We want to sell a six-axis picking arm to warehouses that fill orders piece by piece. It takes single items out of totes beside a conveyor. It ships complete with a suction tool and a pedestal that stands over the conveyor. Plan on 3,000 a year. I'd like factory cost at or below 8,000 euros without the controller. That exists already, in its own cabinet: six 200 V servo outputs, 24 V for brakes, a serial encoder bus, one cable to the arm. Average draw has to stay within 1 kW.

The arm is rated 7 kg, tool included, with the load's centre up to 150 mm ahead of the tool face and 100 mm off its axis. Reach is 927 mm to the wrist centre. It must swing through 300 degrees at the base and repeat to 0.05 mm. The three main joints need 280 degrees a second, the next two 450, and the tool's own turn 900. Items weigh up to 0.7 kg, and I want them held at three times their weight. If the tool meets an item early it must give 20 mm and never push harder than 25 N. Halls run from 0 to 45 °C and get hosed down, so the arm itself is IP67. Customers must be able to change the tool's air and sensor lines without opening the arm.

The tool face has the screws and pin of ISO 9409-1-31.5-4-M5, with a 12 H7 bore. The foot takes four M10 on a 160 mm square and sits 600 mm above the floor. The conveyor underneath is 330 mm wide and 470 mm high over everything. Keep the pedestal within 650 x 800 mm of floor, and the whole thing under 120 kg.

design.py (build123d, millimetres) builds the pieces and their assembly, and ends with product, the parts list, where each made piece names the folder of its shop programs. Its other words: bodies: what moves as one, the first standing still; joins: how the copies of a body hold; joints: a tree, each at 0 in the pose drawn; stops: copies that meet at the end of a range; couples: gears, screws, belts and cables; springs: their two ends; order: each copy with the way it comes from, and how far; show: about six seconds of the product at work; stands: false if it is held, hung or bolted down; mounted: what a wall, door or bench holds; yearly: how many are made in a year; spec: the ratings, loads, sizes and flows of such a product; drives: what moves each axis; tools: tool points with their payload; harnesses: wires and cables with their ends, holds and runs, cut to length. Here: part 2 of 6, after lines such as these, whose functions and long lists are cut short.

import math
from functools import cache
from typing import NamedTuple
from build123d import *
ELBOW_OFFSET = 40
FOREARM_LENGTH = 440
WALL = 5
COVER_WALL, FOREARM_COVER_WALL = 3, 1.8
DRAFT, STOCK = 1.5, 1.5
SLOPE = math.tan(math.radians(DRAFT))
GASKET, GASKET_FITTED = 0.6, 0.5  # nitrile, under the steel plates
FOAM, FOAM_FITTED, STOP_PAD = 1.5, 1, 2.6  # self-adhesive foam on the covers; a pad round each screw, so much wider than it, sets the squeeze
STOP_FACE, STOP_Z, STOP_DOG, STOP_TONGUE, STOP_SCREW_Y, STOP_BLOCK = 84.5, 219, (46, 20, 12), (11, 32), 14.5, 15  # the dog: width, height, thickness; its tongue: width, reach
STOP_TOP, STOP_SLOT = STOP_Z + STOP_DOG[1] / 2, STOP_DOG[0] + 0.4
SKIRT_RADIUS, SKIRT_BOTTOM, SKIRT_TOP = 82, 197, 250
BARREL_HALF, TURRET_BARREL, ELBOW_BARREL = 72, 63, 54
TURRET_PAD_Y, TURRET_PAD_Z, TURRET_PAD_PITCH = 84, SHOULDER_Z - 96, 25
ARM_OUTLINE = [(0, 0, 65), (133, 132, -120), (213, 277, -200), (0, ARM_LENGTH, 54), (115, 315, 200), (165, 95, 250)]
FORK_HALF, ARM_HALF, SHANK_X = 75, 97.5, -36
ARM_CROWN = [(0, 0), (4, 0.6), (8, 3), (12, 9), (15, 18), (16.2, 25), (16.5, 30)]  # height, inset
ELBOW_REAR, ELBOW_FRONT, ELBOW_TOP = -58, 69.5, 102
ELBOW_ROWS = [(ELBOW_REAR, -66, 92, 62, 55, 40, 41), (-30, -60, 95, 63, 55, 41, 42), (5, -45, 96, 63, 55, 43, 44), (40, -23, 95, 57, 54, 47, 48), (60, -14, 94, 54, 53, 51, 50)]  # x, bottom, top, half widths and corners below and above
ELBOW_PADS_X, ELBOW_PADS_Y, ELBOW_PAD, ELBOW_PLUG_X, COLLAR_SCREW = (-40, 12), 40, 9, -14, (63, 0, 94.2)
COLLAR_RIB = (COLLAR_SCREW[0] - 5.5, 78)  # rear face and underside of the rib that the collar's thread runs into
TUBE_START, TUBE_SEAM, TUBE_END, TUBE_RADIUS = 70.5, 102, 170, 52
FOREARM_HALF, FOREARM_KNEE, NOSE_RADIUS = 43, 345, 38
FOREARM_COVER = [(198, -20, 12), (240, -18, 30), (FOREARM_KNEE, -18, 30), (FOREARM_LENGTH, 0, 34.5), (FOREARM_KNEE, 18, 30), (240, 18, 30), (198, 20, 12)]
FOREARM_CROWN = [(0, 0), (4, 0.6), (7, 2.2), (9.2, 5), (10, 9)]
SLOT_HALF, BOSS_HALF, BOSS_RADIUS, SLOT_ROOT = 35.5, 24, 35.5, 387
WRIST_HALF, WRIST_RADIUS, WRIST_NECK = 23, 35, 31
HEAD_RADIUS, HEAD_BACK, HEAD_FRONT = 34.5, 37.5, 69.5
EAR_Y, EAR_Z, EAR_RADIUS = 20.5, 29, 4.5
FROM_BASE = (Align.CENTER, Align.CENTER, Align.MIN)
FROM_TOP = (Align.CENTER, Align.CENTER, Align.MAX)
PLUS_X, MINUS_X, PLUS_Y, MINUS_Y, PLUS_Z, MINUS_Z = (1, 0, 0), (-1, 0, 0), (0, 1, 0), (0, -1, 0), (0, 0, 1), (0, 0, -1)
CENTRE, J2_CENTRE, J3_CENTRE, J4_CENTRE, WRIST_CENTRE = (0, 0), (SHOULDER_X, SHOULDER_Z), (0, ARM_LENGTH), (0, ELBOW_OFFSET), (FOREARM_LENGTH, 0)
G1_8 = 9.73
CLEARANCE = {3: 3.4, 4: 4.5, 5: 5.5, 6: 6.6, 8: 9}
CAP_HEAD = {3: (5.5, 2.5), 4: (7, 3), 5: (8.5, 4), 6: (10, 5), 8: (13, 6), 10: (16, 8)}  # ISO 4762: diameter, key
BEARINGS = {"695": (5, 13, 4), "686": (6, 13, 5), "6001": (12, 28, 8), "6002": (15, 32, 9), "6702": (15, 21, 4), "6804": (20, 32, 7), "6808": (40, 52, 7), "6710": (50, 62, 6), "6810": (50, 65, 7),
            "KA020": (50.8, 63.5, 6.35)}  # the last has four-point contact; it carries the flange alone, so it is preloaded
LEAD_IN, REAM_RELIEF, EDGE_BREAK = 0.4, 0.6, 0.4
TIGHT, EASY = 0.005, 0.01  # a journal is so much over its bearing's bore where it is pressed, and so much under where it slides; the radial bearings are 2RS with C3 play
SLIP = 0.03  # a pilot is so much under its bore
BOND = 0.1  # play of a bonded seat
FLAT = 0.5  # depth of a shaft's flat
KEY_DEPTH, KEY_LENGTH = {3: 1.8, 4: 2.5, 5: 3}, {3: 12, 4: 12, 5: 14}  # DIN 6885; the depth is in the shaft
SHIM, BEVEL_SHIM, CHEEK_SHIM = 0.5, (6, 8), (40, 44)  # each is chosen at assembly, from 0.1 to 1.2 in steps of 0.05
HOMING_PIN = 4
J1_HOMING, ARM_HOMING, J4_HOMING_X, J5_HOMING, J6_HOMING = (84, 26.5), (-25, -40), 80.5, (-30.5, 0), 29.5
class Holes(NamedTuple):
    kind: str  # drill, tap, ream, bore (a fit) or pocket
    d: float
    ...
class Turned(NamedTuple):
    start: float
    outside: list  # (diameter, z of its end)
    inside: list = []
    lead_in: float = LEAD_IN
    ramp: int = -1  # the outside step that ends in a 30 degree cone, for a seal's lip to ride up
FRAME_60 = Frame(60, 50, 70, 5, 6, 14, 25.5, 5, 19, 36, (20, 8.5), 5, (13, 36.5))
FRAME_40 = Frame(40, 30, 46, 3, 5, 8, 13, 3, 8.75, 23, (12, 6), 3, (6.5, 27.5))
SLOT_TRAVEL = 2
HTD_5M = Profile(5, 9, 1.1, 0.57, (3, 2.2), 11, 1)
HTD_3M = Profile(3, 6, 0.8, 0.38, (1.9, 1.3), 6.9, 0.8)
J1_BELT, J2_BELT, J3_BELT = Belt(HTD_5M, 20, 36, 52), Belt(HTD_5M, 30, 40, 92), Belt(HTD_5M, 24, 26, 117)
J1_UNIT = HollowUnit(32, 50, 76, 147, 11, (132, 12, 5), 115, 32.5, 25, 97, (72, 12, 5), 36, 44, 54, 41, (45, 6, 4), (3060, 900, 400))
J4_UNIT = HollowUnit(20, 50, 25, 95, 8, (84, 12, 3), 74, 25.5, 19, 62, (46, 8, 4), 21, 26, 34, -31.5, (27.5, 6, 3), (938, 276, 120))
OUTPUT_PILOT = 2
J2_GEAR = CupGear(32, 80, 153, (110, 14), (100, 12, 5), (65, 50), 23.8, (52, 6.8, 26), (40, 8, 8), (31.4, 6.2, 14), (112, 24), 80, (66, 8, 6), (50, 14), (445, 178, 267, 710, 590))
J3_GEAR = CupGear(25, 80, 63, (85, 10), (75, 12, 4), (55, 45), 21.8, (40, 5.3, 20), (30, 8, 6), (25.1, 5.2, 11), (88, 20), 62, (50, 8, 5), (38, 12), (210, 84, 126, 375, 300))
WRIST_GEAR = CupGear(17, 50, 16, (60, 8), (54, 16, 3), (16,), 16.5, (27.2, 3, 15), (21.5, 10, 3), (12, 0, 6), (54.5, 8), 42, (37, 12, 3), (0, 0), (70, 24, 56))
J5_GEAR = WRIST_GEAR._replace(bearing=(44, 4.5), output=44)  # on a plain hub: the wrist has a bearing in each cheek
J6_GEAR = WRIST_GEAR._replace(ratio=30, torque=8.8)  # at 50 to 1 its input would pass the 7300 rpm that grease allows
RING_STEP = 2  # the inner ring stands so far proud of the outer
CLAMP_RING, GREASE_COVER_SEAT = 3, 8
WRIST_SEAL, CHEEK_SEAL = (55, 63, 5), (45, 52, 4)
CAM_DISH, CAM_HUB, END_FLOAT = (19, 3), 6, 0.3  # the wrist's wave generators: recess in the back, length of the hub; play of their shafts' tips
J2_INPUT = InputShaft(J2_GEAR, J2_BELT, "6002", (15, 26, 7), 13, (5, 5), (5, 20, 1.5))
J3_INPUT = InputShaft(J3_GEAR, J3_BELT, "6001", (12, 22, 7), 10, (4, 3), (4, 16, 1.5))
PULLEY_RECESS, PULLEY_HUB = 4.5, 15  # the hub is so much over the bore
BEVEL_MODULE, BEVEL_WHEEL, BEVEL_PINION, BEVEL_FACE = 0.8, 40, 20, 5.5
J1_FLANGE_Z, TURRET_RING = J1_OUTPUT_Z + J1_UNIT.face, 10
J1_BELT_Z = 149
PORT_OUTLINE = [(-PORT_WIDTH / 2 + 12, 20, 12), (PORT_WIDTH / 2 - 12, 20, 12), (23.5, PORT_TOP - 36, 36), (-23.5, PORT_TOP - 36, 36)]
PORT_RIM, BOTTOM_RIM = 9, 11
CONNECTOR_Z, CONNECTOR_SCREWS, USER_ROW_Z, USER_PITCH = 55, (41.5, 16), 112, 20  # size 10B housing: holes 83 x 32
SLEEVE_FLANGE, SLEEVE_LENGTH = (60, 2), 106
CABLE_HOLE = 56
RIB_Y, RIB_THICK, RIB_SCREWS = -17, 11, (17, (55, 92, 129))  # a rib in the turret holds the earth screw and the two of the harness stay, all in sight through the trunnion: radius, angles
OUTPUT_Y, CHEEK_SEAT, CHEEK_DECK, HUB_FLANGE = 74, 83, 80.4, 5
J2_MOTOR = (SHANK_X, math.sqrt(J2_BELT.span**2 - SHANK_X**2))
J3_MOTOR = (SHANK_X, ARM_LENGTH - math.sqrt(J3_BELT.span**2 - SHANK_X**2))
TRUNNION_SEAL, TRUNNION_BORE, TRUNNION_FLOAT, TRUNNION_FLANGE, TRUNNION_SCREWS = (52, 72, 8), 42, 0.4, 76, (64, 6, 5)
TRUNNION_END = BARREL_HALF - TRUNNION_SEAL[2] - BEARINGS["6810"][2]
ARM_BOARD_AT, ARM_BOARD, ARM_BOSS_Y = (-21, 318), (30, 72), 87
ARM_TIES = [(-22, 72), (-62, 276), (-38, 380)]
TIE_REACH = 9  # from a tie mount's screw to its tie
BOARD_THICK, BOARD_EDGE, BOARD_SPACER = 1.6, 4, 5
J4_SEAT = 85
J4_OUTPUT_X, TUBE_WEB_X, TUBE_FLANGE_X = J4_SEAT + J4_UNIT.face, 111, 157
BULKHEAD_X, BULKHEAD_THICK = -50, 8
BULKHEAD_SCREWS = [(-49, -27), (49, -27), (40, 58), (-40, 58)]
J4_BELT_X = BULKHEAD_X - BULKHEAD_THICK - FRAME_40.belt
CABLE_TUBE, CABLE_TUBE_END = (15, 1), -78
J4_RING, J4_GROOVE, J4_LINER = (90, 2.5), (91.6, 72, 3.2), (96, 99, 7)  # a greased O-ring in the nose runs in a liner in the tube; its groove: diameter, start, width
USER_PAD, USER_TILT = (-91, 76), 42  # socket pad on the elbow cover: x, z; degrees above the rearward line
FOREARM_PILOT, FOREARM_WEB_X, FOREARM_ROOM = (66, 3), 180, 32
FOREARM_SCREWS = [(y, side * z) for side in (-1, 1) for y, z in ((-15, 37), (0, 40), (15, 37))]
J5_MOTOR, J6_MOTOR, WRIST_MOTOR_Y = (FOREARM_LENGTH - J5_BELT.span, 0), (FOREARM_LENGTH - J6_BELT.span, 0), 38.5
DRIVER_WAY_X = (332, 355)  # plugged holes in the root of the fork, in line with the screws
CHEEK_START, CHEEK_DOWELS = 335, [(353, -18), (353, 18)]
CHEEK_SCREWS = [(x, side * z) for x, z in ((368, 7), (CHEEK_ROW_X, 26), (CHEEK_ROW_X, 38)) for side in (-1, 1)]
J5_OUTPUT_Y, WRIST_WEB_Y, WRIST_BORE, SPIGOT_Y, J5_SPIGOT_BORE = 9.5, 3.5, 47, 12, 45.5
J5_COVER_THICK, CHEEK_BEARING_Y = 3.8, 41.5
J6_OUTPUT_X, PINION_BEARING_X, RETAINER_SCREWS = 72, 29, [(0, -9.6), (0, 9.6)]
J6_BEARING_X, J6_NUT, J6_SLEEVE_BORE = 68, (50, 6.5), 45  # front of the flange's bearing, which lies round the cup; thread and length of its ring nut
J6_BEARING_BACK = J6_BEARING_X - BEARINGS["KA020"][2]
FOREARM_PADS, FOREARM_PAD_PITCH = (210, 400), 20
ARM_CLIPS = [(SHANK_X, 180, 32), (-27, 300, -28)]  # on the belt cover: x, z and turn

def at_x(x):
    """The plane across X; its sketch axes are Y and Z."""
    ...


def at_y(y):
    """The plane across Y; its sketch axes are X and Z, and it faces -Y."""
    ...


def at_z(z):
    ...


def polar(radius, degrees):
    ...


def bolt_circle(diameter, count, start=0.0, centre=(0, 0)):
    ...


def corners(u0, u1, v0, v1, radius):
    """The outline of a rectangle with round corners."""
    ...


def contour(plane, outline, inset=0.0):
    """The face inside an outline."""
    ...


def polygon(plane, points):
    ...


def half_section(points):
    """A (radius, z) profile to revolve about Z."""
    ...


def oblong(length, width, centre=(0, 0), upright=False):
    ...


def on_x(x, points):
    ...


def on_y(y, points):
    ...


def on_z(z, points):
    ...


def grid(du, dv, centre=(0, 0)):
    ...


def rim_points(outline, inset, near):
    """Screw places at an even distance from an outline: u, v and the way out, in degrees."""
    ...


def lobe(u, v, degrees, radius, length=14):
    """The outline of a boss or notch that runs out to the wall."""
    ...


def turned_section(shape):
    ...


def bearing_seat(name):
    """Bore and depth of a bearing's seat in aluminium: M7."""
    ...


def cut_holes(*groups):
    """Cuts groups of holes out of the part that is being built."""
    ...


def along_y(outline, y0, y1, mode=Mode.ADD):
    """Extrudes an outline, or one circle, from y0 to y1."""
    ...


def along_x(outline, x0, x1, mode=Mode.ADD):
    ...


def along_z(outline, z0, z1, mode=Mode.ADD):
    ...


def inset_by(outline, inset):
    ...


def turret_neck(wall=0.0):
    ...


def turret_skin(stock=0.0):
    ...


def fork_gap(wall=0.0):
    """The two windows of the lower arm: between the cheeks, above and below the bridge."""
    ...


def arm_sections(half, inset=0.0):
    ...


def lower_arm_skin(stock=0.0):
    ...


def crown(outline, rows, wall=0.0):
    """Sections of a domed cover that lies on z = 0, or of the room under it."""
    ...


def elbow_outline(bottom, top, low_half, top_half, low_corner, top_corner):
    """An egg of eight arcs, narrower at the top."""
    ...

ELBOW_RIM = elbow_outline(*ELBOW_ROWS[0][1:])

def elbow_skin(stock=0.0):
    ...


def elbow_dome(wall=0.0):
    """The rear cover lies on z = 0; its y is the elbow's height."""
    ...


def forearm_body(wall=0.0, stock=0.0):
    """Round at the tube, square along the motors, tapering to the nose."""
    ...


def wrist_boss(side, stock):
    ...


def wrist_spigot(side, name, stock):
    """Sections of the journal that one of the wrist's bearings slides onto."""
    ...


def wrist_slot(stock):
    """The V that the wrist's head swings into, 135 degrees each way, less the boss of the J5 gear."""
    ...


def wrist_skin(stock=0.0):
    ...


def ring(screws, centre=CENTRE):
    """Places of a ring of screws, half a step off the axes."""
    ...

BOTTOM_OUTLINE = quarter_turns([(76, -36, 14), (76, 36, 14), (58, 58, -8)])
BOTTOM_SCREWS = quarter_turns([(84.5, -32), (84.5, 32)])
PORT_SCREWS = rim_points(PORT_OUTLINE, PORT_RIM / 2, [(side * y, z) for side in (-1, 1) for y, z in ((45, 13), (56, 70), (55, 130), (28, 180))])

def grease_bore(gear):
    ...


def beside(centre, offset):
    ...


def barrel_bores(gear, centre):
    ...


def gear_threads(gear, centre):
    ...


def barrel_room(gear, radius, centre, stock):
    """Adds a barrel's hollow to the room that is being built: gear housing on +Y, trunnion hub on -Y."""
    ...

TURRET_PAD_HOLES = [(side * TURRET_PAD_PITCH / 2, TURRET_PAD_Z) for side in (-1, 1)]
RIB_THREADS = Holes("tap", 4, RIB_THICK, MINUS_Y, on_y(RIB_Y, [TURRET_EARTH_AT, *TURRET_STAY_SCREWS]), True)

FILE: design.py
TURRET_HOLES = [
    *barrel_bores(J2_GEAR, J2_CENTRE),
    Holes("bore", J1_UNIT.body, TURRET_RING, MINUS_Z, on_z(J1_FLANGE_Z, [CENTRE]), True),
    Holes("tap", 5, TURRET_RING, MINUS_Z, on_z(J1_FLANGE_Z, ring(J1_UNIT.screws)), True),
    Holes("tap", 8, 13.5, PLUS_X, [(STOP_FACE, side * STOP_SCREW_Y, STOP_Z) for side in (-1, 1)]),
    Holes("ream", HOMING_PIN, STOP_TOP - SKIRT_BOTTOM, MINUS_Z, on_z(SKIRT_BOTTOM, [J1_HOMING]), True),
    *[Holes("tap", 6, 10, (0, side, 0), on_y(side * TURRET_PAD_Y, TURRET_PAD_HOLES)) for side in (-1, 1)],
]


@cache
def turret_room(stock=0.0):
    inner, seat, bore = SKIRT_RADIUS - WALL, J1_UNIT.flange / 2 + 0.5, J1_UNIT.body / 2 - STOCK
    with BuildPart() as room:
        revolve(polygon(Plane.YZ, [(0, SKIRT_BOTTOM - WALL), (inner, SKIRT_BOTTOM - WALL), (inner, J1_FLANGE_Z - 4), (seat, J1_FLANGE_Z - 2), (seat, J1_FLANGE_Z - stock), (bore, J1_FLANGE_Z - stock),
                                   (bore, J1_FLANGE_Z + TURRET_RING), (inner, J1_FLANGE_Z + TURRET_RING), (inner, SKIRT_TOP - 7.5), (0, SKIRT_TOP + 4)]), Axis.Z)
        add(turret_neck(WALL + 0.5))
        barrel_room(J2_GEAR, TURRET_BARREL, J2_CENTRE, stock)
        with BuildSketch(at_y(RIB_Y)), Locations(J2_CENTRE):  # the rib leaves the way to the sealing cap free
            with Locations((0, 8)):
                RectangleRounded(32, TURRET_BARREL, 3, align=(Align.CENTER, Align.MIN))
            Circle(J2_INPUT.seal[1] / 2 + 0.5, mode=Mode.SUBTRACT)
        extrude(amount=RIB_THICK, dir=PLUS_Y, mode=Mode.SUBTRACT)
        along_y(corners(-20, 20, J1_FLANGE_Z + 4, TURRET_PAD_Z + 14, 4), TURRET_PAD_Y - 15, TURRET_PAD_Y, Mode.SUBTRACT)  # the ring is fed through this pad's boss
        for at in TURRET_PAD_HOLES:  # the other pad has a boss only behind each thread
            along_y([(*at, 5.5)], 15 - TURRET_PAD_Y, -TURRET_PAD_Y, Mode.SUBTRACT)
        for side in (-1, 1):  # bosses of the stop dog's screws
            along_x([(side * STOP_SCREW_Y, STOP_Z, 8)], STOP_FACE - 17.5, STOP_FACE, Mode.SUBTRACT)
    return room.part


def make_turret():
    with BuildPart() as turret:
        add(turret_skin())
        add(turret_room(), mode=Mode.SUBTRACT)
        with Locations((STOP_FACE, 0, SKIRT_BOTTOM)):
            Box(STOP_DOG[2], STOP_SLOT, STOP_TOP + 1 - SKIRT_BOTTOM, align=(Align.MIN, Align.CENTER, Align.MIN), mode=Mode.SUBTRACT)
        cut_holes(*TURRET_HOLES, RIB_THREADS, gear_threads(J2_GEAR, J2_CENTRE))
    return turret.part


ELBOW_SCREWS = rim_points(ELBOW_RIM, 5.5, [(side * y, z) for side in (-1, 1) for y, z in ((40, -56), (60, 10), (42, 72))])
ELBOW_HOLES = [
    *barrel_bores(J3_GEAR, CENTRE),
    Holes("bore", J4_UNIT.body, J4_UNIT.depth + 1.5, PLUS_X, on_x(J4_SEAT, [J4_CENTRE])),
    Holes("tap", 3, 9, PLUS_X, on_x(J4_SEAT, ring(J4_UNIT.screws, J4_CENTRE))),
    Holes("tap", 8, 15, PLUS_Z, [(x, side * ELBOW_PADS_Y, ELBOW_TOP) for x in ELBOW_PADS_X for side in (-1, 1)]),
    Holes("tap", G1_8, 11, PLUS_Z, [(ELBOW_PLUG_X, 0, ELBOW_TOP)], True),
    Holes("pocket", 10.5, 1, PLUS_Z, on_z(COLLAR_SCREW[2] + 1, [COLLAR_SCREW])),
    Holes("tap", 5, 11.5, PLUS_Z, [COLLAR_SCREW]),  # for a user's cable clip; a screw blanks it
    Holes("ream", HOMING_PIN, 5, PLUS_Z, [(J4_HOMING_X, 0, ELBOW_OFFSET + J4_UNIT.flange / 2)]),
    Holes("tap", 4, 9, MINUS_X, on_x(ELBOW_REAR, ELBOW_SCREWS)),
    Holes("tap", 4, 9, MINUS_X, on_x(BULKHEAD_X, BULKHEAD_SCREWS)),
]


@cache
def elbow_room(stock=0.0):
    with BuildPart() as room:
        loft([contour(at_x(x - WALL * (x == ELBOW_REAR)), elbow_outline(*row), WALL) for x, *row in ELBOW_ROWS])
        barrel_room(J3_GEAR, ELBOW_BARREL, CENTRE, stock)
        along_x([(*J4_CENTRE, J4_UNIT.body / 2 - 1.5)], 55, J4_SEAT + WALL)
        for y, z, way in ELBOW_SCREWS:
            along_x(lobe(y, z, way, 5), ELBOW_REAR - 2 * WALL, ELBOW_REAR + 15, Mode.SUBTRACT)
        for y, z in BULKHEAD_SCREWS:
            along_x(lobe(y, z, 0 if y > 0 else 180, 6, 20), BULKHEAD_X + 1, BULKHEAD_X + 14, Mode.SUBTRACT)
            along_x([(y, z, 5.5)], BULKHEAD_X - stock, BULKHEAD_X + 2, Mode.SUBTRACT)
        for x in ELBOW_PADS_X:
            for side in (-1, 1):
                along_z(lobe(x, side * ELBOW_PADS_Y, side * 90, 8), ELBOW_TOP - 22, ELBOW_TOP, Mode.SUBTRACT)
        along_y(corners(COLLAR_RIB[0], ELBOW_FRONT, COLLAR_RIB[1], ELBOW_TOP, 2), -TUBE_RADIUS, TUBE_RADIUS, Mode.SUBTRACT)
    return room.part


def make_elbow_housing():
    with BuildPart() as elbow:
        add(elbow_skin())
        add(elbow_room(), mode=Mode.SUBTRACT)
        cut_holes(*ELBOW_HOLES, gear_threads(J3_GEAR, CENTRE))
        with BuildSketch(at_x(J4_GROOVE[1])), Locations(J4_CENTRE):
            Circle(TUBE_RADIUS)
            Circle(J4_GROOVE[0] / 2, mode=Mode.SUBTRACT)
        extrude(amount=J4_GROOVE[2], mode=Mode.SUBTRACT)
    return elbow.part


# ---------------------------------------------------------------- lower arm: belts in the +Y cheek, harness in the -Y cheek, motors in the bridge
def board_screws(size, centre=CENTRE):
    return grid(size[0] / 2 - BOARD_EDGE, size[1] / 2 - BOARD_EDGE, centre)


def motor_window(frame, centre, upright):
    along, across = frame.side / 2 + SLOT_TRAVEL + 1, frame.side / 2 + 1
    du, dv = (across, along) if upright else (along, across)
    return corners(centre[0] - du, centre[0] + du, centre[1] - dv, centre[1] + dv, 4)


ARM_SCREWS = rim_points(ARM_OUTLINE, 5.5, [(-58, -12), (36, 47), (-77, 177), (5, 177), (-72, 340), (8, 315), (-48, 430), (33, 405)])
ARM_HUBS = [(J2_GEAR, CENTRE), (J3_GEAR, J3_CENTRE)]
ARM_HOMING_HOLES = [beside(centre, ARM_HOMING) for _, centre in ARM_HUBS]
ARM_BOSSES = board_screws(ARM_BOARD, ARM_BOARD_AT) + [(x - TIE_REACH, z) for x, z in ARM_TIES]
ARM_HOLES = [
    *[Holes("bore", gear.recess[0], CHEEK_SEAT - OUTPUT_Y, PLUS_Y, on_y(CHEEK_SEAT, [centre]), True) for gear, centre in ARM_HUBS],
    *[Holes("drill", CLEARANCE[gear.output_screws[2]], CHEEK_SEAT - OUTPUT_Y, PLUS_Y, on_y(CHEEK_SEAT, ring(gear.output_screws, centre)), True) for gear, centre in ARM_HUBS],
    Holes("tap", 4, CHEEK_SEAT - FORK_HALF + 1, PLUS_Y, on_y(CHEEK_SEAT, grid(*FRAME_60.ears[::-1], J2_MOTOR) + grid(*FRAME_60.ears[::-1], J3_MOTOR)), True),
    Holes("bore", TRUNNION_SEAL[0], CHEEK_SEAT - FORK_HALF, MINUS_Y, on_y(-CHEEK_SEAT, [CENTRE, J3_CENTRE]), True),
    Holes("tap", 5, CHEEK_SEAT - FORK_HALF, MINUS_Y, on_y(-CHEEK_SEAT, ring(TRUNNION_SCREWS) + ring(TRUNNION_SCREWS, J3_CENTRE)), True),
    Holes("ream", HOMING_PIN, WALL, MINUS_Y, on_y(-FORK_HALF - WALL, ARM_HOMING_HOLES), True),
    Holes("tap", 3, 7.5, MINUS_Y, on_y(-ARM_BOSS_Y, ARM_BOSSES)),
    *[Holes("tap", 4, 9, (0, side, 0), on_y(side * ARM_HALF, ARM_SCREWS)) for side in (-1, 1)],
]


@cache
def lower_arm_room(stock=0.0):
    with BuildPart() as room:
        loft(arm_sections(ARM_HALF + WALL, WALL), ruled=True)
        add(fork_gap(WALL), mode=Mode.SUBTRACT)
        for side in (-1, 1):
            along_y(corners(-110, 60, 100, 256, 5), side * (CHEEK_DECK - WALL), side * CHEEK_DECK, Mode.SUBTRACT)  # decks across the bridge
            for x, z, way in ARM_SCREWS:
                along_y(lobe(x, z, way, 4), side * (FORK_HALF + 2), side * (ARM_HALF + 2 * WALL), Mode.SUBTRACT)
        for gear, centre in ARM_HUBS:
            along_y([(*centre, gear.output / 2 + 1)], FORK_HALF, CHEEK_SEAT + stock, Mode.SUBTRACT)
            along_y([(*centre, TRUNNION_FLANGE / 2 + 1)], -FORK_HALF, -CHEEK_SEAT - stock, Mode.SUBTRACT)
            along_y([(*centre, gear.recess[0] / 2 - 1.5)], OUTPUT_Y - WALL, ARM_HALF)
            along_y([(*centre, TRUNNION_SEAL[0] / 2 - 2.5)], WALL - OUTPUT_Y, -ARM_HALF)
        for x, z in (J2_MOTOR, J3_MOTOR):
            along_y(motor_window(FRAME_60, (x, z), True), FORK_HALF - 2, CHEEK_SEAT)
            for side in (-1, 1):
                along_y(oblong(38, 9, (x + side * FRAME_60.ears[1], z), True), FORK_HALF, CHEEK_SEAT + stock, Mode.SUBTRACT)
        along_y(corners(SHANK_X - 32, SHANK_X + 32, 105, 251, 14), 2 - FORK_HALF, -CHEEK_SEAT)  # hand hole for the motor plugs
        for x, z in ARM_BOSSES:
            along_y([(x, z, 4.2)], -50, -ARM_BOSS_Y - stock, Mode.SUBTRACT)
    return room.part


def make_lower_arm():
    with BuildPart() as arm:
        add(lower_arm_skin())
        add(lower_arm_room(), mode=Mode.SUBTRACT)
        cut_holes(*ARM_HOLES)
    return arm.part


# ---------------------------------------------------------------- forearm
TUBE_HOLES = [
    Holes("pocket", J4_UNIT.flange + 2, J4_SEAT + J4_UNIT.thick + 4 - TUBE_START, MINUS_X, on_x(TUBE_START, [CENTRE])),
    Holes("bore", *J4_LINER[1:], MINUS_X, on_x(TUBE_START, [CENTRE])),
    Holes("bore", J4_UNIT.output, OUTPUT_PILOT, MINUS_X, on_x(J4_OUTPUT_X - OUTPUT_PILOT, [CENTRE])),
    Holes("bore", CABLE_TUBE[0] + BOND, TUBE_WEB_X - J4_OUTPUT_X, MINUS_X, on_x(J4_OUTPUT_X, [CENTRE]), True),
    Holes("drill", CLEARANCE[4], TUBE_WEB_X - J4_OUTPUT_X, MINUS_X, on_x(J4_OUTPUT_X, ring(J4_UNIT.output_screws)), True),
    Holes("bore", FOREARM_PILOT[0], TUBE_END - TUBE_FLANGE_X, PLUS_X, on_x(TUBE_END, [CENTRE]), True),
    Holes("tap", 5, TUBE_END - TUBE_FLANGE_X, PLUS_X, on_x(TUBE_END, FOREARM_SCREWS), True),
]
TUBE_HOMING = Holes("ream", HOMING_PIN, WALL, PLUS_Z, [(J4_HOMING_X, 0, TUBE_RADIUS)], True)


def tube_skin(stock=0.0):
    start, end = TUBE_START - stock, TUBE_END + stock
    with BuildPart() as tube:
        revolve(polygon(Plane.XY, [(start, 0), (start, TUBE_RADIUS), (TUBE_SEAM - 1, TUBE_RADIUS), (TUBE_SEAM, TUBE_RADIUS - 0.6), (TUBE_SEAM + 1, TUBE_RADIUS), (end, TUBE_RADIUS), (end, 0)]), Axis.X)
    return tube.part


def tube_room(stock=0.0):
    inner, pilot, seat = TUBE_RADIUS - WALL, J4_OUTPUT_X - OUTPUT_PILOT, J4_UNIT.output_screws[0] / 2 + 7.5
    with BuildPart() as room:
        revolve(polygon(Plane.XY, [(TUBE_START - WALL, 0), (TUBE_START - WALL, inner), (pilot - 4, inner), (pilot, inner - 4), (pilot, 0)]), Axis.X)
        revolve(polygon(Plane.XY, [(TUBE_WEB_X + stock, 0), (TUBE_WEB_X + stock, seat), (TUBE_WEB_X - 1.5, seat), (TUBE_WEB_X - 1.5, inner - 3), (TUBE_WEB_X + 2.5, inner + 1),
                                   (TUBE_FLANGE_X - 4, inner + 1), (TUBE_FLANGE_X, inner - 3), (TUBE_FLANGE_X, FOREARM_PILOT[0] / 2 - 1.5), (TUBE_END + WALL, FOREARM_PILOT[0] / 2 - 1.5), (TUBE_END + WALL, 0)]), Axis.X)
    return room.part


def make_forearm_tube():
    with BuildPart() as tube:
        add(tube_skin())
        add(tube_room(), mode=Mode.SUBTRACT)
        cut_holes(*TUBE_HOLES, TUBE_HOMING)
    return tube.part


FOREARM_COVER_SCREWS = rim_points(FOREARM_COVER, 4.5, [(x, side * z) for side in (-1, 1) for x, z in ((194, 25), (310, 42), (414, 33))])
WRIST_PLATE_SEATS = {side: corners(x - 24, x + 24, -35, 35, 5.5) for side, (x, _) in ((1, J5_MOTOR), (-1, J6_MOTOR))}
J5_SPLINE_Y, J5_COVER_SCREWS = J5_OUTPUT_Y - J5_GEAR.spline_z, (J5_GEAR.screws[0], 8, 3)
DRIVER_WAYS = Holes("tap", G1_8, DRIVER_WAY_X[1] - DRIVER_WAY_X[0], PLUS_X, on_x(DRIVER_WAY_X[1], FOREARM_SCREWS), True)
NOSE_SCREWS = [p for p in FOREARM_COVER_SCREWS if p[0] > CHEEK_START]
NOSE_THREADS = [Holes("tap", 3, J5_SPLINE_Y - BOSS_HALF, PLUS_Y, on_y(J5_SPLINE_Y, ring(J5_COVER_SCREWS, WRIST_CENTRE)), True),
                Holes("tap", 3, FOREARM_HALF - SLOT_HALF, PLUS_Y, on_y(FOREARM_HALF, NOSE_SCREWS), True)]
FOREARM_HOLES = [
    Holes("bore", J5_GEAR.spline[0], FOREARM_HALF - J5_SPLINE_Y, PLUS_Y, on_y(FOREARM_HALF, [WRIST_CENTRE])),
    Holes("pocket", J5_SPIGOT_BORE, J5_SPLINE_Y - SPIGOT_Y, MINUS_Y, on_y(SPIGOT_Y, [WRIST_CENTRE]), True),
    *[Holes("tap", 4, WRIST_MOTOR_Y - FOREARM_ROOM, (0, side, 0), on_y(side * WRIST_MOTOR_Y, grid(*FRAME_40.ears, motor)), True) for side, motor in ((1, J5_MOTOR), (-1, J6_MOTOR))],
    *[Holes("tap", 3, 7.5, (0, side, 0), on_y(side * FOREARM_HALF, [p for p in FOREARM_COVER_SCREWS if p not in NOSE_SCREWS])) for side in (-1, 1)],
    Holes("tap", 5, SLOT_HALF - BOSS_HALF, MINUS_Y, on_y(-SLOT_HALF, CHEEK_SCREWS[:4]), True),
    Holes("tap", 5, 10, MINUS_Y, on_y(-SLOT_HALF, CHEEK_SCREWS[4:])),  # the outer two stop short of the driver's ways
    Holes("ream", 4, 7, MINUS_Y, on_y(-SLOT_HALF, CHEEK_DOWELS)),
    Holes("drill", CLEARANCE[5], FOREARM_WEB_X - TUBE_END, MINUS_X, on_x(TUBE_END, FOREARM_SCREWS), True),
]


@cache
def forearm_skin(stock=0.0):
    with BuildPart() as forearm:
        add(forearm_body(0, stock))
        add(wrist_slot(stock), mode=Mode.SUBTRACT)
        loft(wrist_spigot(1, "6710", stock))
        along_y(corners(CHEEK_START - 0.5 + stock, 520, -70, 70, 2), -60, -SLOT_HALF - stock, Mode.SUBTRACT)  # seat of the support cheek
        along_x([(*CENTRE, (FOREARM_PILOT[0] - SLIP) / 2 + stock)], TUBE_END - FOREARM_PILOT[1] - stock, TUBE_END + 1)
    return forearm.part


@cache
def forearm_room(stock=0.0):
    front = SLOT_ROOT - 7
    with BuildPart() as room:
        add(forearm_body(WALL - 0.5))
        extrude(polygon(at_y(0), [(FOREARM_WEB_X - 1, -60), (front - 60, -60), (front - 8, -8), (front - 8, 8), (front - 60, 60), (FOREARM_WEB_X - 1, 60)]), amount=FOREARM_ROOM, both=True, mode=Mode.INTERSECT)
        along_y(corners(CHEEK_START - 2, 400, -60, 60, 2), -40, -BOSS_HALF, Mode.SUBTRACT)
        for y, z in FOREARM_SCREWS:
            along_x([(y, z, 4.5)], TUBE_END, FOREARM_WEB_X + stock, Mode.SUBTRACT)
        for side in (-1, 1):  # bosses of the driver's ways
            along_x(corners(-24, 24, *sorted((side * 29, side * 56)), 6), DRIVER_WAY_X[0], front, Mode.SUBTRACT)
        along_x([(*CENTRE, CABLE_HOLE / 2)], TUBE_END - 2 * WALL, FOREARM_WEB_X)
        along_y(corners(203, J5_MOTOR[0] + 23, -21.5, 21.5, 4), -FOREARM_HALF - WALL, FOREARM_HALF + WALL)  # motors
        along_y(corners(J5_MOTOR[0] - 22, J5_MOTOR[0] + 26, -36, 36, 10), 0, -FOREARM_HALF - WALL)  # plugs of J5
        along_y([(214, -16, 12), (J6_MOTOR[0] + 10, -24, 12), (J6_MOTOR[0] + 10, 24, 12), (214, 16, 12)], 0, FOREARM_HALF + WALL)  # plugs of J6
        along_y([(*WRIST_CENTRE, J5_SPIGOT_BORE / 2 - STOCK)], SPIGOT_Y - WALL, FOREARM_HALF)
        along_y([(*WRIST_CENTRE, WRIST_GEAR.spline[0] / 2 - 1.5)], J5_SPLINE_Y + stock, FOREARM_HALF + WALL)
    return room.part


def make_forearm():
    with BuildPart() as forearm:
        add(forearm_skin())
        add(forearm_room(), mode=Mode.SUBTRACT)
        for side, seat in WRIST_PLATE_SEATS.items():
            along_y(seat, side * WRIST_MOTOR_Y, side * FOREARM_HALF, Mode.SUBTRACT)
        cut_holes(*FOREARM_HOLES, DRIVER_WAYS, *NOSE_THREADS)
    return forearm.part


CHEEK_HOLES = [
    Holes("bore", bearing_seat("686")[0], CHEEK_BEARING_Y - SPIGOT_Y, PLUS_Y, on_y(-SPIGOT_Y, [WRIST_CENTRE])),
    Holes("drill", CLEARANCE[5], FOREARM_HALF - SLOT_HALF, PLUS_Y, on_y(-SLOT_HALF, CHEEK_SCREWS), True),
    Holes("ream", 4.02, FOREARM_HALF - SLOT_HALF, PLUS_Y, on_y(-SLOT_HALF, CHEEK_DOWELS), True),
    Holes("ream", HOMING_PIN, FOREARM_HALF - BOSS_HALF, PLUS_Y, on_y(-BOSS_HALF, [beside(WRIST_CENTRE, J5_HOMING)]), True),
    Holes("pocket", 46, 0.5, MINUS_Y, on_y(-FOREARM_HALF, [WRIST_CENTRE])),
    Holes("drill", 10.5, 3, MINUS_Y, on_y(-FOREARM_HALF, [WRIST_CENTRE]), True),
]
CHEEK_THREADS = Holes("tap", 3, FOREARM_HALF - SLOT_HALF, MINUS_Y, on_y(-FOREARM_HALF, NOSE_SCREWS), True)


def cheek_blank(stock=0.0):
    with BuildPart() as cheek:
        add(forearm_body(0, stock))
        loft([contour(at_y(y), corners(CHEEK_START, 520, -70, 70, 2), (-SLOT_HALF - y) * SLOPE) for y in (-60, stock - SLOT_HALF)], mode=Mode.INTERSECT)
        loft(wrist_boss(-1, stock))
        loft(wrist_spigot(-1, "6808", stock))
        hollow = [(FOREARM_LENGTH + r, y) for r, y in ((11, -50), (12.5, -30.5), (15, -28), (24, -28), (26.5, -30.5), (28, -50))]
        revolve(polygon(Plane.XY, hollow), Axis((FOREARM_LENGTH, 0, 0), PLUS_Y), mode=Mode.SUBTRACT)
    return cheek.part


def make_support_cheek():
    with BuildPart() as cheek:
        add(cheek_blank())
        cut_holes(*CHEEK_HOLES, CHEEK_THREADS)
    return cheek.part


# ---------------------------------------------------------------- wrist
OUTPUT_SCREW_STEP = 22.5
WRIST_OUTPUT_SCREWS = [polar(WRIST_GEAR.output_screws[0] / 2, quarter + k * OUTPUT_SCREW_STEP) for quarter in (0, 90, 180, 270) for k in (-1, 0, 1)]
J5_SCREWS = WRIST_OUTPUT_SCREWS[3:]  # the bevel pinion takes the place of three
FLANGE_SCREWS = [p for k, p in enumerate(WRIST_OUTPUT_SCREWS) if k != 7]  # the pin hole takes the place of one
J6_SPLINE_X, J6_SEAT_X = J6_OUTPUT_X + WRIST_GEAR.spline_z, J6_OUTPUT_X + WRIST_GEAR.seat_z
J6_SCREWS = [(y, z) for y, z in ring(WRIST_GEAR.screws) if abs(z) > abs(y)]  # those that stand over the neck
RETAINER_X = PINION_BEARING_X + BEARINGS["686"][2]
PINION_POCKET = corners(-8, 23, -8.5, 8.5, 5.5)

WRIST_HOLES = [
    Holes("bore", *WRIST_SEAL[1:], PLUS_Y, on_y(WRIST_HALF, [CENTRE])),
    Holes("bore", *bearing_seat("6710"), PLUS_Y, on_y(WRIST_HALF - WRIST_SEAL[2], [CENTRE])),
    Holes("pocket", BEARINGS["6710"][1] - 3, 1, PLUS_Y, on_y(SPIGOT_Y, [CENTRE])),
    Holes("bore", J5_GEAR.output, SPIGOT_Y - 1 - J5_OUTPUT_Y, PLUS_Y, on_y(SPIGOT_Y - 1, [CENTRE])),
    Holes("pocket", 27, J5_OUTPUT_Y - WRIST_WEB_Y, PLUS_Y, on_y(J5_OUTPUT_Y, [CENTRE]), True),
    Holes("drill", CLEARANCE[3], J5_OUTPUT_Y - WRIST_WEB_Y, PLUS_Y, on_y(J5_OUTPUT_Y, J5_SCREWS), True),
    Holes("bore", bearing_seat("6808")[0], WRIST_HALF - SPIGOT_Y + SHIM, MINUS_Y, on_y(-WRIST_HALF, [CENTRE])),
    Holes("pocket", WRIST_BORE, SPIGOT_Y - SHIM + WRIST_WEB_Y, MINUS_Y, on_y(SHIM - SPIGOT_Y, [CENTRE])),
    Holes("ream", HOMING_PIN, 5, MINUS_Y, on_y(-WRIST_HALF, [J5_HOMING])),
    Holes("bore", BEARINGS["KA020"][1], HEAD_FRONT - J6_BEARING_BACK, PLUS_X, on_x(HEAD_FRONT, [CENTRE])),
    Holes("pocket", WRIST_GEAR.spline[0] + 2 * LEAD_IN + 0.2, J6_BEARING_BACK - J6_SPLINE_X, PLUS_X, on_x(J6_BEARING_BACK, [CENTRE])),
    Holes("bore", *WRIST_GEAR.spline, PLUS_X, on_x(J6_SPLINE_X, [CENTRE])),
    Holes("pocket", 44.5, 0.7, PLUS_X, on_x(J6_SEAT_X, [CENTRE])),
    Holes("pocket", 28, J6_SEAT_X - RETAINER_X, PLUS_X, on_x(J6_SEAT_X, [CENTRE])),
    Holes("bore", *bearing_seat("686"), PLUS_X, on_x(RETAINER_X, [CENTRE])),
    Holes("drill", 10.5, 7, PLUS_X, on_x(PINION_BEARING_X, [CENTRE]), True),
    Holes("tap", 3, 8, PLUS_X, on_x(HEAD_FRONT, grid(EAR_Y, EAR_Z))),
]
HEAD_THREADS = [Holes("tap", 3, 9, PLUS_X, on_x(J6_SEAT_X, J6_SCREWS)), Holes("tap", 4, 7.2, PLUS_X, on_x(RETAINER_X, RETAINER_SCREWS))]


def make_wrist_body():
    with BuildPart() as wrist:
        add(wrist_skin())
        cut_holes(*WRIST_HOLES, *HEAD_THREADS)
        along_y(PINION_POCKET, WRIST_WEB_Y - 1, J5_OUTPUT_Y + 0.2, Mode.SUBTRACT)
    return wrist.part


# ---------------------------------------------------------------- covers and gaskets
ARM_COVER_SEAT, FOREARM_COVER_SEAT = 4, 3  # under the screw heads


def notches(screws, radius, z0, z1, flare):
    """Tapered lobes at a cover's screws."""
    return [Solid.make_loft([contour(at_z(z), lobe(*screw, radius), -flare * (z - z0)).outer_wire() for z in (z0, z1)]) for screw in screws]


def cover_outside(sections, screws, size, seat, top):
    with BuildPart() as cover:
        loft(sections)
        add(notches(screws, CAP_HEAD[size][0] / 2 + 0.6, seat, top, SLOPE), mode=Mode.SUBTRACT)
    return cover.part


def cover_inside(sections, screws, size, top):
    with BuildPart() as room:
        loft(sections)
        add(notches(screws, CAP_HEAD[size][0] / 2 + 2.6, -1, top, 1.4 * SLOPE), mode=Mode.SUBTRACT)
    return room.part


@cache
def cable_cover_shapes():
    """The outside of the cover, and the room under it."""
    return cover_outside(crown(ARM_OUTLINE, ARM_CROWN), ARM_SCREWS, 4, ARM_COVER_SEAT, 20), cover_inside(crown(ARM_OUTLINE, ARM_CROWN, COVER_WALL), ARM_SCREWS, 4, 20)


ARM_CLIP_THREAD = Holes("tap", 6, 11, PLUS_Z, [(-x, z, ARM_CROWN[-1][0]) for x, z, _ in ARM_CLIPS])


def belt_cover_shapes():
    outside, room = (shape.mirror(Plane.YZ) for shape in cable_cover_shapes())
    with BuildPart() as inside:
        add(room)
        with Locations(*ARM_CLIP_THREAD.at):
            Cone(6, 6.6, 15.5, align=FROM_TOP, mode=Mode.SUBTRACT)
    return outside, inside.part


def arm_cover_holes(side):
    return Holes("drill", CLEARANCE[4], ARM_COVER_SEAT, MINUS_Z, [(side * x, y, 0) for x, y, _ in ARM_SCREWS], True)


def pad_diameter(screw_holes):
    return math.floor(screw_holes.d) + STOP_PAD


def hollow_cover(shapes, screw_holes, *threads, pads=True):
    with BuildPart() as cover:
        add(shapes[0])
        add(shapes[1], mode=Mode.SUBTRACT)
        if pads:
            with Locations(*screw_holes.at):
                Cylinder(pad_diameter(screw_holes) / 2, FOAM_FITTED, align=FROM_TOP)
        cut_holes(screw_holes._replace(depth=screw_holes.depth + FOAM_FITTED, at=on_z(-FOAM_FITTED, screw_holes.at)), *threads)
    return cover.part


def make_cable_cover():
    return hollow_cover(cable_cover_shapes(), arm_cover_holes(1))


def make_belt_cover():
    return hollow_cover(belt_cover_shapes(), arm_cover_holes(-1), ARM_CLIP_THREAD)


FOREARM_COVER_TOP = FOREARM_CROWN[-1][0] + 0.5
FOREARM_PAD_HOLES = [(x, side * FOREARM_PAD_PITCH / 2) for x in FOREARM_PADS for side in (-1, 1)]
FOREARM_COVER_HOLES = [Holes("drill", CLEARANCE[3], FOREARM_COVER_SEAT, MINUS_Z, on_z(0, FOREARM_COVER_SCREWS), True), Holes("tap", 4, 7, PLUS_Z, on_z(FOREARM_COVER_TOP, FOREARM_PAD_HOLES))]


@cache
def forearm_cover_shapes():
    with BuildPart() as outside:
        add(cover_outside(crown(FOREARM_COVER, FOREARM_CROWN), FOREARM_COVER_SCREWS, 3, FOREARM_COVER_SEAT, 14))
        for x in FOREARM_PADS:  # accessory pads
            loft([contour(at_z(FOREARM_COVER_TOP - drop), oblong(32, 14, (x, 0), True), -drop) for drop in (1.5, 0)])
    with BuildPart() as inside:
        add(cover_inside(crown(FOREARM_COVER, FOREARM_CROWN, FOREARM_COVER_WALL), FOREARM_COVER_SCREWS, 3, 14))
        with Locations(*on_z(0.1, FOREARM_PAD_HOLES)):
            Cone(3.8, 4.4, 10, align=FROM_BASE, mode=Mode.SUBTRACT)
    return outside.part, inside.part


def make_forearm_cover():
    return hollow_cover(forearm_cover_shapes(), *FOREARM_COVER_HOLES)


ELBOW_COVER_SEAT = Plane((ELBOW_REAR - FOAM_FITTED, 0, 0), MINUS_Y, MINUS_X)
USER_FACE = Plane((0, USER_PAD[1], ELBOW_COVER_SEAT.origin.X - USER_PAD[0]), PLUS_X, (0, *polar(1, USER_TILT)[::-1]))
USER_WALL = 5
ELBOW_COVER_HOLES = [Holes("drill", CLEARANCE[4], ARM_COVER_SEAT, MINUS_Z, on_z(0, ELBOW_SCREWS), True),
                     Holes("tap", 12, USER_WALL + 3, tuple(USER_FACE.z_dir), [tuple(USER_FACE.origin)], True),
                     Holes("tap", G1_8, USER_WALL + 3, tuple(USER_FACE.z_dir), [tuple(USER_FACE.from_local_coords((side * USER_PITCH, 0))) for side in (-1, 1)], True)]


@cache
def elbow_cover_shapes():
    shapes = []
    for wall in (0, COVER_WALL):
        with BuildPart() as shape:
            add(elbow_dome(wall))
            foot = contour(at_z(6), corners(-33, 33, USER_PAD[1] - 20, USER_PAD[1] + 11.5, 11), wall)  # pad for the user sockets
            loft([contour(USER_FACE.offset(-USER_WALL if wall else 0), corners(-30, 30, -13, 12, 10), wall * 1.3), foot])
            radius, low, flare = (6.1, -1, 1.4 * SLOPE) if wall else (4.1, ARM_COVER_SEAT, SLOPE)
            add(notches(ELBOW_SCREWS, radius, low, 46, flare), mode=Mode.SUBTRACT)
        shapes.append(shape.part)
    return shapes


def make_elbow_cover():
    return hollow_cover(elbow_cover_shapes(), *ELBOW_COVER_HOLES)


def gasket(outline, width, screws, size, foam=False):
    with BuildPart() as seal:
        with BuildSketch() as sketch:
            add(contour(Plane.XY, outline))
            add(contour(Plane.XY, outline, width), mode=Mode.SUBTRACT)
            with Locations(*on_z(0, screws)):
                Circle(size / 2 + (2.95 if foam else 2.3))
                Circle((size + STOP_PAD if foam else CLEARANCE[size]) / 2, mode=Mode.SUBTRACT)
        extrude(sketch.sketch, amount=FOAM if foam else GASKET, dir=PLUS_Z)
    return seal.part


def make_arm_gasket():
    return gasket(ARM_OUTLINE, WALL, ARM_SCREWS, 4, foam=True)


def make_forearm_gasket():
    return gasket(FOREARM_COVER, 4, FOREARM_COVER_SCREWS, 3, foam=True)


def make_elbow_gasket():
    return gasket(ELBOW_RIM, WALL, ELBOW_SCREWS, 4, foam=True)


def make_connector_gasket():
    return gasket(PORT_OUTLINE, PORT_RIM, PORT_SCREWS, 4)


def make_bottom_gasket():
    return gasket(inset_by(BOTTOM_OUTLINE, 0.5), BOTTOM_RIM - 0.5, BOTTOM_SCREWS, 4)


# ---------------------------------------------------------------- turned pieces of the drives
def turned(shape, *holes):
    with BuildPart() as piece:
        revolve(turned_section(shape), Axis.Z)
        if holes:
            cut_holes(*holes)
    return piece.part


def screw_ring(screws, z, depth):
    return Holes("drill", CLEARANCE[screws[2]], depth, PLUS_Z, on_z(z, ring(screws)), True)


def bench_screws(gear):
    return bolt_circle(gear.screws[0], 2)


def stack_holes(gear, z, depth):
    return Holes("drill", CLEARANCE[gear.screws[2]], depth, PLUS_Z, on_z(z, ring(gear.screws) + bench_screws(gear)), True)


def gear_spacer(gear):
    """Between the crossed roller bearing and the circular spline; it holds the grease round the cup."""
    bore = gear.screws[0] - 2 * gear.screws[2] - 2
    return Turned(0, [(gear.bearing[0] - 0.1, gear.cup)], [(bore, gear.cup)]), stack_holes(gear, gear.cup, gear.cup)


def make_j2_gear_spacer():
    return turned(*gear_spacer(J2_GEAR))


def make_j3_gear_spacer():
    return turned(*gear_spacer(J3_GEAR))


SLEEVE_SEAT = CHEEK_SEAT - OUTPUT_Y
SLEEVE_TOP = SLEEVE_SEAT + HUB_FLANGE
ARM_BELT_Z = SLEEVE_SEAT + FRAME_60.belt
PULLEY_FLOOR = ARM_BELT_Z + HTD_5M.face / 2 + HTD_5M.rim - PULLEY_RECESS
INPUT_END = PULLEY_FLOOR + 0.2  # the end washer seats on the shaft, so that its screw doesn't load the bearings


def sleeve_end(shaft):
    return 2 - shaft.gear.recess[1]


def bearing_sleeve(shaft):
    """Passes through the cheek into the gear's output, so centring the fork, and carries the input shaft's two bearings with a lip seal between them."""
    gear, (outer, width), end = shaft.gear, bearing_seat(shaft.bearing), sleeve_end(shaft)
    shape = Turned(end, [(gear.recess[0] - SLIP, SLEEVE_SEAT), (gear.output, SLEEVE_TOP)], [(outer, end + width), (shaft.seal[1], SLEEVE_TOP - width), (outer, SLEEVE_TOP)])
    return shape, screw_ring(gear.output_screws, SLEEVE_TOP, HUB_FLANGE)


def make_j2_bearing_sleeve():
    return turned(*bearing_sleeve(J2_INPUT))


def make_j3_bearing_sleeve():
    return turned(*bearing_sleeve(J3_INPUT))


def grease_cover(shaft):
    """Closes a gear's back against the cable room; a sealing cap shuts the hole for the end screw."""
    gear, (_, cap, width), (head, _, washer) = shaft.gear, shaft.seal, shaft.washer
    start, top = -gear.hub[1] - washer - head - 2.2, -1.5
    return Turned(start, [(round(gear.hub[0]) + 9, -GREASE_COVER_SEAT), (grease_bore(gear) - BOND, top)], [(cap, start + width), (round(gear.hub[0]) + 3, top)])


def make_j2_grease_cover():
    return turned(grease_cover(J2_INPUT))


def make_j3_grease_cover():
    return turned(grease_cover(J3_INPUT))


TRUNNION = (Turned(TRUNNION_END - CHEEK_SEAT, [(BEARINGS["6810"][0] - EASY, BARREL_HALF - TRUNNION_SEAL[2] - CHEEK_SEAT + TRUNNION_FLOAT), (TRUNNION_SEAL[0] - SLIP, 0), (TRUNNION_FLANGE, HUB_FLANGE)], [(TRUNNION_BORE, HUB_FLANGE)]),
            screw_ring(TRUNNION_SCREWS, HUB_FLANGE, HUB_FLANGE),
            Holes("tap", 5, HUB_FLANGE, PLUS_Z, on_z(HUB_FLANGE, bolt_circle(TRUNNION_SCREWS[0], 2)), True))  # for jacking it out


def make_trunnion():
    return turned(*TRUNNION)


def input_shaft(shaft):
    """Its turned shape, the threads in both ends, and its two keyways: middle, shaft diameter, key."""
    gear, journal = shaft.gear, BEARINGS[shaft.bearing][0]
    start, end, collar = gear.seat_z - gear.hub[1] + 0.5, INPUT_END, sleeve_end(shaft)
    shape = Turned(start, [(gear.hub[2] - 0.02, gear.spline_z), (journal, collar - 1.5), (journal + 4, collar), (journal + TIGHT, SLEEVE_TOP - 0.3), (shaft.end - EASY, end)], ramp=3)
    threads = [Holes("tap", shaft.washer[0], 9.5, out, [(0, 0, z)]) for out, z in ((MINUS_Z, start), (PLUS_Z, end))]
    return shape, threads, list(zip((gear.spline_z - 1.5 - KEY_LENGTH[shaft.keys[0]] / 2, (SLEEVE_TOP + end) / 2), (gear.hub[2], shaft.end), shaft.keys))


def keyed_shaft(shaft):
    shape, threads, keyways = input_shaft(shaft)
    with BuildPart() as piece:
        revolve(turned_section(shape), Axis.Z)
        cut_holes(*threads)
        for z, d, key in keyways:
            along_y(oblong(KEY_LENGTH[key], key, (0, z), True), d / 2 - KEY_DEPTH[key], d, Mode.SUBTRACT)
    return piece.part


def make_j2_input_shaft():
    return keyed_shaft(J2_INPUT)


def make_j3_input_shaft():
    return keyed_shaft(J3_INPUT)


def pilot_end(gear):
    """Where the pilot in a cup's bore ends."""
    return 0.5 - gear.bearing[1] - gear.boss[1]


HUB_FLAT, HUB_SIDES = 5, (PLUS_X, PLUS_Y)  # each hub in the wrist has two M3 set screws, on two flats of this length


def hub_threads(diameter, z, sides=HUB_SIDES):
    return [Holes("drill", 3, diameter / 2 - 2, side, [(side[0] * diameter / 2, side[1] * diameter / 2, z)]) for side in sides]


def cam_screw_z(gear):
    return gear.spline_z + CAM_HUB / 2


def flatted_shaft(shape, flats, *holes, sides=2):
    """Flats are (start, end, diameter); they face +X, and with two sides also +Y."""
    with BuildPart() as piece:
        add(turned(shape, *holes))
        for z0, z1, d in flats:
            with Locations((0, 0, z0)), PolarLocations(d / 2 - FLAT, sides, angular_range=90 * sides):
                Box(2, d, z1 - z0, align=(Align.MIN, Align.CENTER, Align.MIN), mode=Mode.SUBTRACT)
    return piece.part


def wrist_shaft(gear, collar_end, end, hub):
    """Its turned shape and its flats. The bearing at the collar locates it; its tip floats in the output's bearing."""
    tip, cam = pilot_end(gear), cam_screw_z(gear)
    return (Turned(end, [(6 - EASY, collar_end), (8, gear.seat_z + CAM_DISH[1]), (6 - EASY, tip - END_FLOAT), (5 - EASY, tip + BEARINGS["695"][2])]),
            [(end, hub + HUB_FLAT / 2, 6), (cam - HUB_FLAT / 2, cam + HUB_FLAT / 2, 6)])


WRIST_BELT_Y = WRIST_MOTOR_Y + FRAME_40.belt
WRIST_SHAFT_Y = WRIST_MOTOR_Y + FRAME_40.shaft_length
BEVEL_HUB, BEVEL_SCREW_Z = 12, {BEVEL_WHEEL: -3.5, BEVEL_PINION: -19.5}
PINION_SCREW_Z = -BEVEL_SCREW_Z[BEVEL_PINION] - J6_OUTPUT_X
J5_BOSS = CAM_DISH[1] - 1  # of the input cover, inside the wave generator
J5_SHAFT = wrist_shaft(J5_GEAR, J5_GEAR.seat_z + J5_BOSS, J5_OUTPUT_Y - WRIST_SHAFT_Y, J5_OUTPUT_Y - WRIST_BELT_Y)
J6_SHAFT = wrist_shaft(J6_GEAR, RETAINER_X - J6_OUTPUT_X, 12 - J6_OUTPUT_X, PINION_SCREW_Z)
BEVEL_SHAFT = (Turned(0.5, [(6, SPIGOT_Y + BEARINGS["686"][2]), (8, CHEEK_BEARING_Y - BEARINGS["686"][2]), (6, WRIST_SHAFT_Y)]),
               [(0.5, HUB_FLAT / 2 - BEVEL_SCREW_Z[BEVEL_WHEEL], 6), (WRIST_BELT_Y - HUB_FLAT / 2, WRIST_SHAFT_Y, 6)])
J4_SHAFT_END = J4_BELT_X - 5 - J4_SEAT - J4_UNIT.end_z
J4_SHAFT = (Turned(J4_SHAFT_END, [(20 + 2 * TIGHT, BULKHEAD_X + 0.4 - J4_SEAT - J4_UNIT.end_z), (21.8, -4), (39, 3)], [(CABLE_TUBE[0] + 2, 0), (J4_UNIT.end, 3)]),
            [(J4_SHAFT_END, J4_SHAFT_END + 5 + HTD_3M.face / 2 + HTD_3M.rim, 20)], screw_ring(J4_UNIT.end_screws, 0, 4))


def make_j4_drive_shaft():
    return flatted_shaft(*J4_SHAFT, sides=1)


def make_j5_input_shaft():
    return flatted_shaft(*J5_SHAFT)


def make_j6_input_shaft():
    return flatted_shaft(*J6_SHAFT)


def make_bevel_shaft():
    return flatted_shaft(*BEVEL_SHAFT)


J5_COVER = (Turned(-J5_BOSS, [(CAM_DISH[0] - 2, 0), (J5_GEAR.spline[0] - SLIP, J5_COVER_THICK)], [(bearing_seat("686")[0], BEARINGS["686"][2] - J5_BOSS), (10.5, J5_COVER_THICK)]),
            screw_ring(J5_COVER_SCREWS, J5_COVER_THICK, J5_COVER_THICK))


def make_j5_input_cover():
    return turned(*J5_COVER)


def wrist_output(gear, diameter):
    """The turned shape of a wrist gear's output: the cup's pilot, and in it the seat of the input shaft's tip bearing."""
    start = pilot_end(gear)
    return Turned(start, [(gear.boss[2] - EASY, -gear.bearing[1]), (diameter, 0)], [(bearing_seat("695")[0], start + BEARINGS["695"][2]), (10.5, 0)])


J5_HUB = wrist_output(J5_GEAR, J5_GEAR.output - EASY), Holes("tap", 3, J5_GEAR.bearing[1], PLUS_Z, on_z(0, J5_SCREWS + ring(J5_GEAR.boss_screws)), True)


def make_j5_output_hub():
    return turned(*J5_HUB)


J6_NUT_Z = J6_BEARING_BACK - J6_OUTPUT_X - J6_NUT[1]
J6_THREAD_END, THREAD_RELIEF = J6_NUT_Z + J6_NUT[1] + 0.3, (J6_NUT[0] - 1.4, 2)
J6_HUB = (Turned(J6_NUT_Z, [(J6_NUT[0], J6_THREAD_END), (BEARINGS["KA020"][0] - EASY, J6_BEARING_X - J6_OUTPUT_X), (J6_GEAR.bearing[0], -RING_STEP), (J6_GEAR.output - EASY, 0)]),
          Holes("bore", *bearing_seat("695"), MINUS_Z, on_z(pilot_end(J6_GEAR), [CENTRE])),
          Holes("pocket", 10.5, 1, MINUS_Z, on_z(pilot_end(J6_GEAR) + BEARINGS["695"][2], [CENTRE])),
          Holes("tap", 3, J6_GEAR.bearing[1], PLUS_Z, on_z(0, FLANGE_SCREWS + ring(J6_GEAR.boss_screws)), True))
J6_RING_NUT, NUT_SLOT = Turned(0, [(J6_GEAR.bearing[0], J6_NUT[1])]), (5, 1.5)


def make_j6_output_hub():
    sleeve, pilot, floor, tip = J6_SLEEVE_BORE / 2, (J6_GEAR.boss[2] - EASY) / 2, -J6_GEAR.bearing[1], pilot_end(J6_GEAR)
    with BuildPart() as hub:
        add(turned(*J6_HUB))
        revolve(half_section([(0, J6_NUT_Z), (sleeve, J6_NUT_Z), (sleeve, floor), (pilot, floor), (pilot, tip), (0, tip)]), Axis.Z, mode=Mode.SUBTRACT)
        with BuildSketch(at_z(J6_THREAD_END)):
            Circle(J6_NUT[0] / 2 + 1)
            Circle(THREAD_RELIEF[0] / 2, mode=Mode.SUBTRACT)
        extrude(amount=-THREAD_RELIEF[1], mode=Mode.SUBTRACT)
    return hub.part


def make_j6_ring_nut():
    with BuildPart() as nut:
        revolve(turned_section(J6_RING_NUT), Axis.Z)
        Hole(J6_NUT[0] / 2)
        with PolarLocations(J6_NUT[0] / 2, 4):
            Box(10, *NUT_SLOT, align=FROM_BASE, mode=Mode.SUBTRACT)
    return nut.part


def seal_track(name, seal):
    """A hardened ring behind a wrist bearing, for the lip seal to run on."""
    bore, _, width = BEARINGS[name]
    length = BOSS_HALF - SPIGOT_Y - width
    return Turned(0, [(seal[0], length)], [(bore + SLIP, length)], 2 * LEAD_IN)


GEAR_TRACK, CHEEK_TRACK = seal_track("6710", WRIST_SEAL), seal_track("6808", CHEEK_SEAL)


def make_gear_side_seal_track():
    return turned(GEAR_TRACK)


def make_cheek_seal_track():
    return turned(CHEEK_TRACK)


def tip_radius(profile, teeth):
    return teeth * profile.pitch / (2 * math.pi) - profile.land


def cut_grooves(profile, teeth, z0, z1):
    """Cuts a pulley's round-bottomed grooves; the first lies on +X."""
    width, depth = profile.groove
    with BuildSketch(at_z(z0)) as grooves:
        with PolarLocations(tip_radius(profile, teeth), teeth):
            SlotOverall(2 * depth, width)
    extrude(grooves.sketch, amount=z1 - z0, dir=PLUS_Z, mode=Mode.SUBTRACT)


J1_PULLEY_SEAT = J1_FLANGE_Z - J1_UNIT.end_z - J1_BELT_Z
J1_PULLEY = (Turned(-6.5, [(round(2 * tip_radius(HTD_5M, J1_BELT.large), 2), HTD_5M.face / 2), (60, J1_PULLEY_SEAT + 3)], [(J1_UNIT.bore, J1_PULLEY_SEAT), (J1_UNIT.end, J1_PULLEY_SEAT + 3)]),
             screw_ring(J1_UNIT.end_screws, J1_PULLEY_SEAT, J1_PULLEY_SEAT + 6.5))


def make_j1_input_pulley():
    with BuildPart() as pulley:
        add(turned(*J1_PULLEY))
        cut_grooves(HTD_5M, J1_BELT.large, J1_PULLEY[0].start, HTD_5M.face / 2)
    return pulley.part


def cable_sleeve_shapes():
    """The liner that keeps the harness off J1's spinning shaft: its outside and its bore."""
    flange, thick, top, taper = SLEEVE_FLANGE[0] / 2, SLEEVE_FLANGE[1], J1_UNIT.bore / 2 - 1, 1.1
    with BuildPart() as outside:
        revolve(half_section([(0, -SLEEVE_LENGTH), (top - taper, -SLEEVE_LENGTH), (top, 0), (flange - 0.1, 0), (flange, thick), (0, thick)]), Axis.Z)
    with BuildPart() as bore:
        revolve(half_section([(0, -SLEEVE_LENGTH), (top - thick - taper, -SLEEVE_LENGTH), (top - thick, 0.5), (top - 0.5, thick), (0, thick)]), Axis.Z)
    return outside.part, bore.part


def make_j1_cable_sleeve():
    outside, bore = cable_sleeve_shapes()
    with BuildPart() as sleeve:
        add(outside)
        add(bore, mode=Mode.SUBTRACT)
    return sleeve.part


def round_tube(diameter, wall, length):
    with BuildPart() as tube:
        Cylinder(diameter / 2, length, align=FROM_BASE)
        Hole(diameter / 2 - wall)
    return tube.part


J4_CABLE_TUBE = Turned(0, [(CABLE_TUBE[0] - SLIP, TUBE_WEB_X - CABLE_TUBE_END)], [(CABLE_TUBE[0] - 2 * CABLE_TUBE[1], TUBE_WEB_X - CABLE_TUBE_END)])
J4_SEAL_LINER = Turned(0, [(J4_LINER[1] - BOND, J4_LINER[2])], [(J4_LINER[0], J4_LINER[2])])


def make_j4_cable_tube():
    return turned(J4_CABLE_TUBE)


def make_j4_seal_liner():
    return turned(J4_SEAL_LINER)
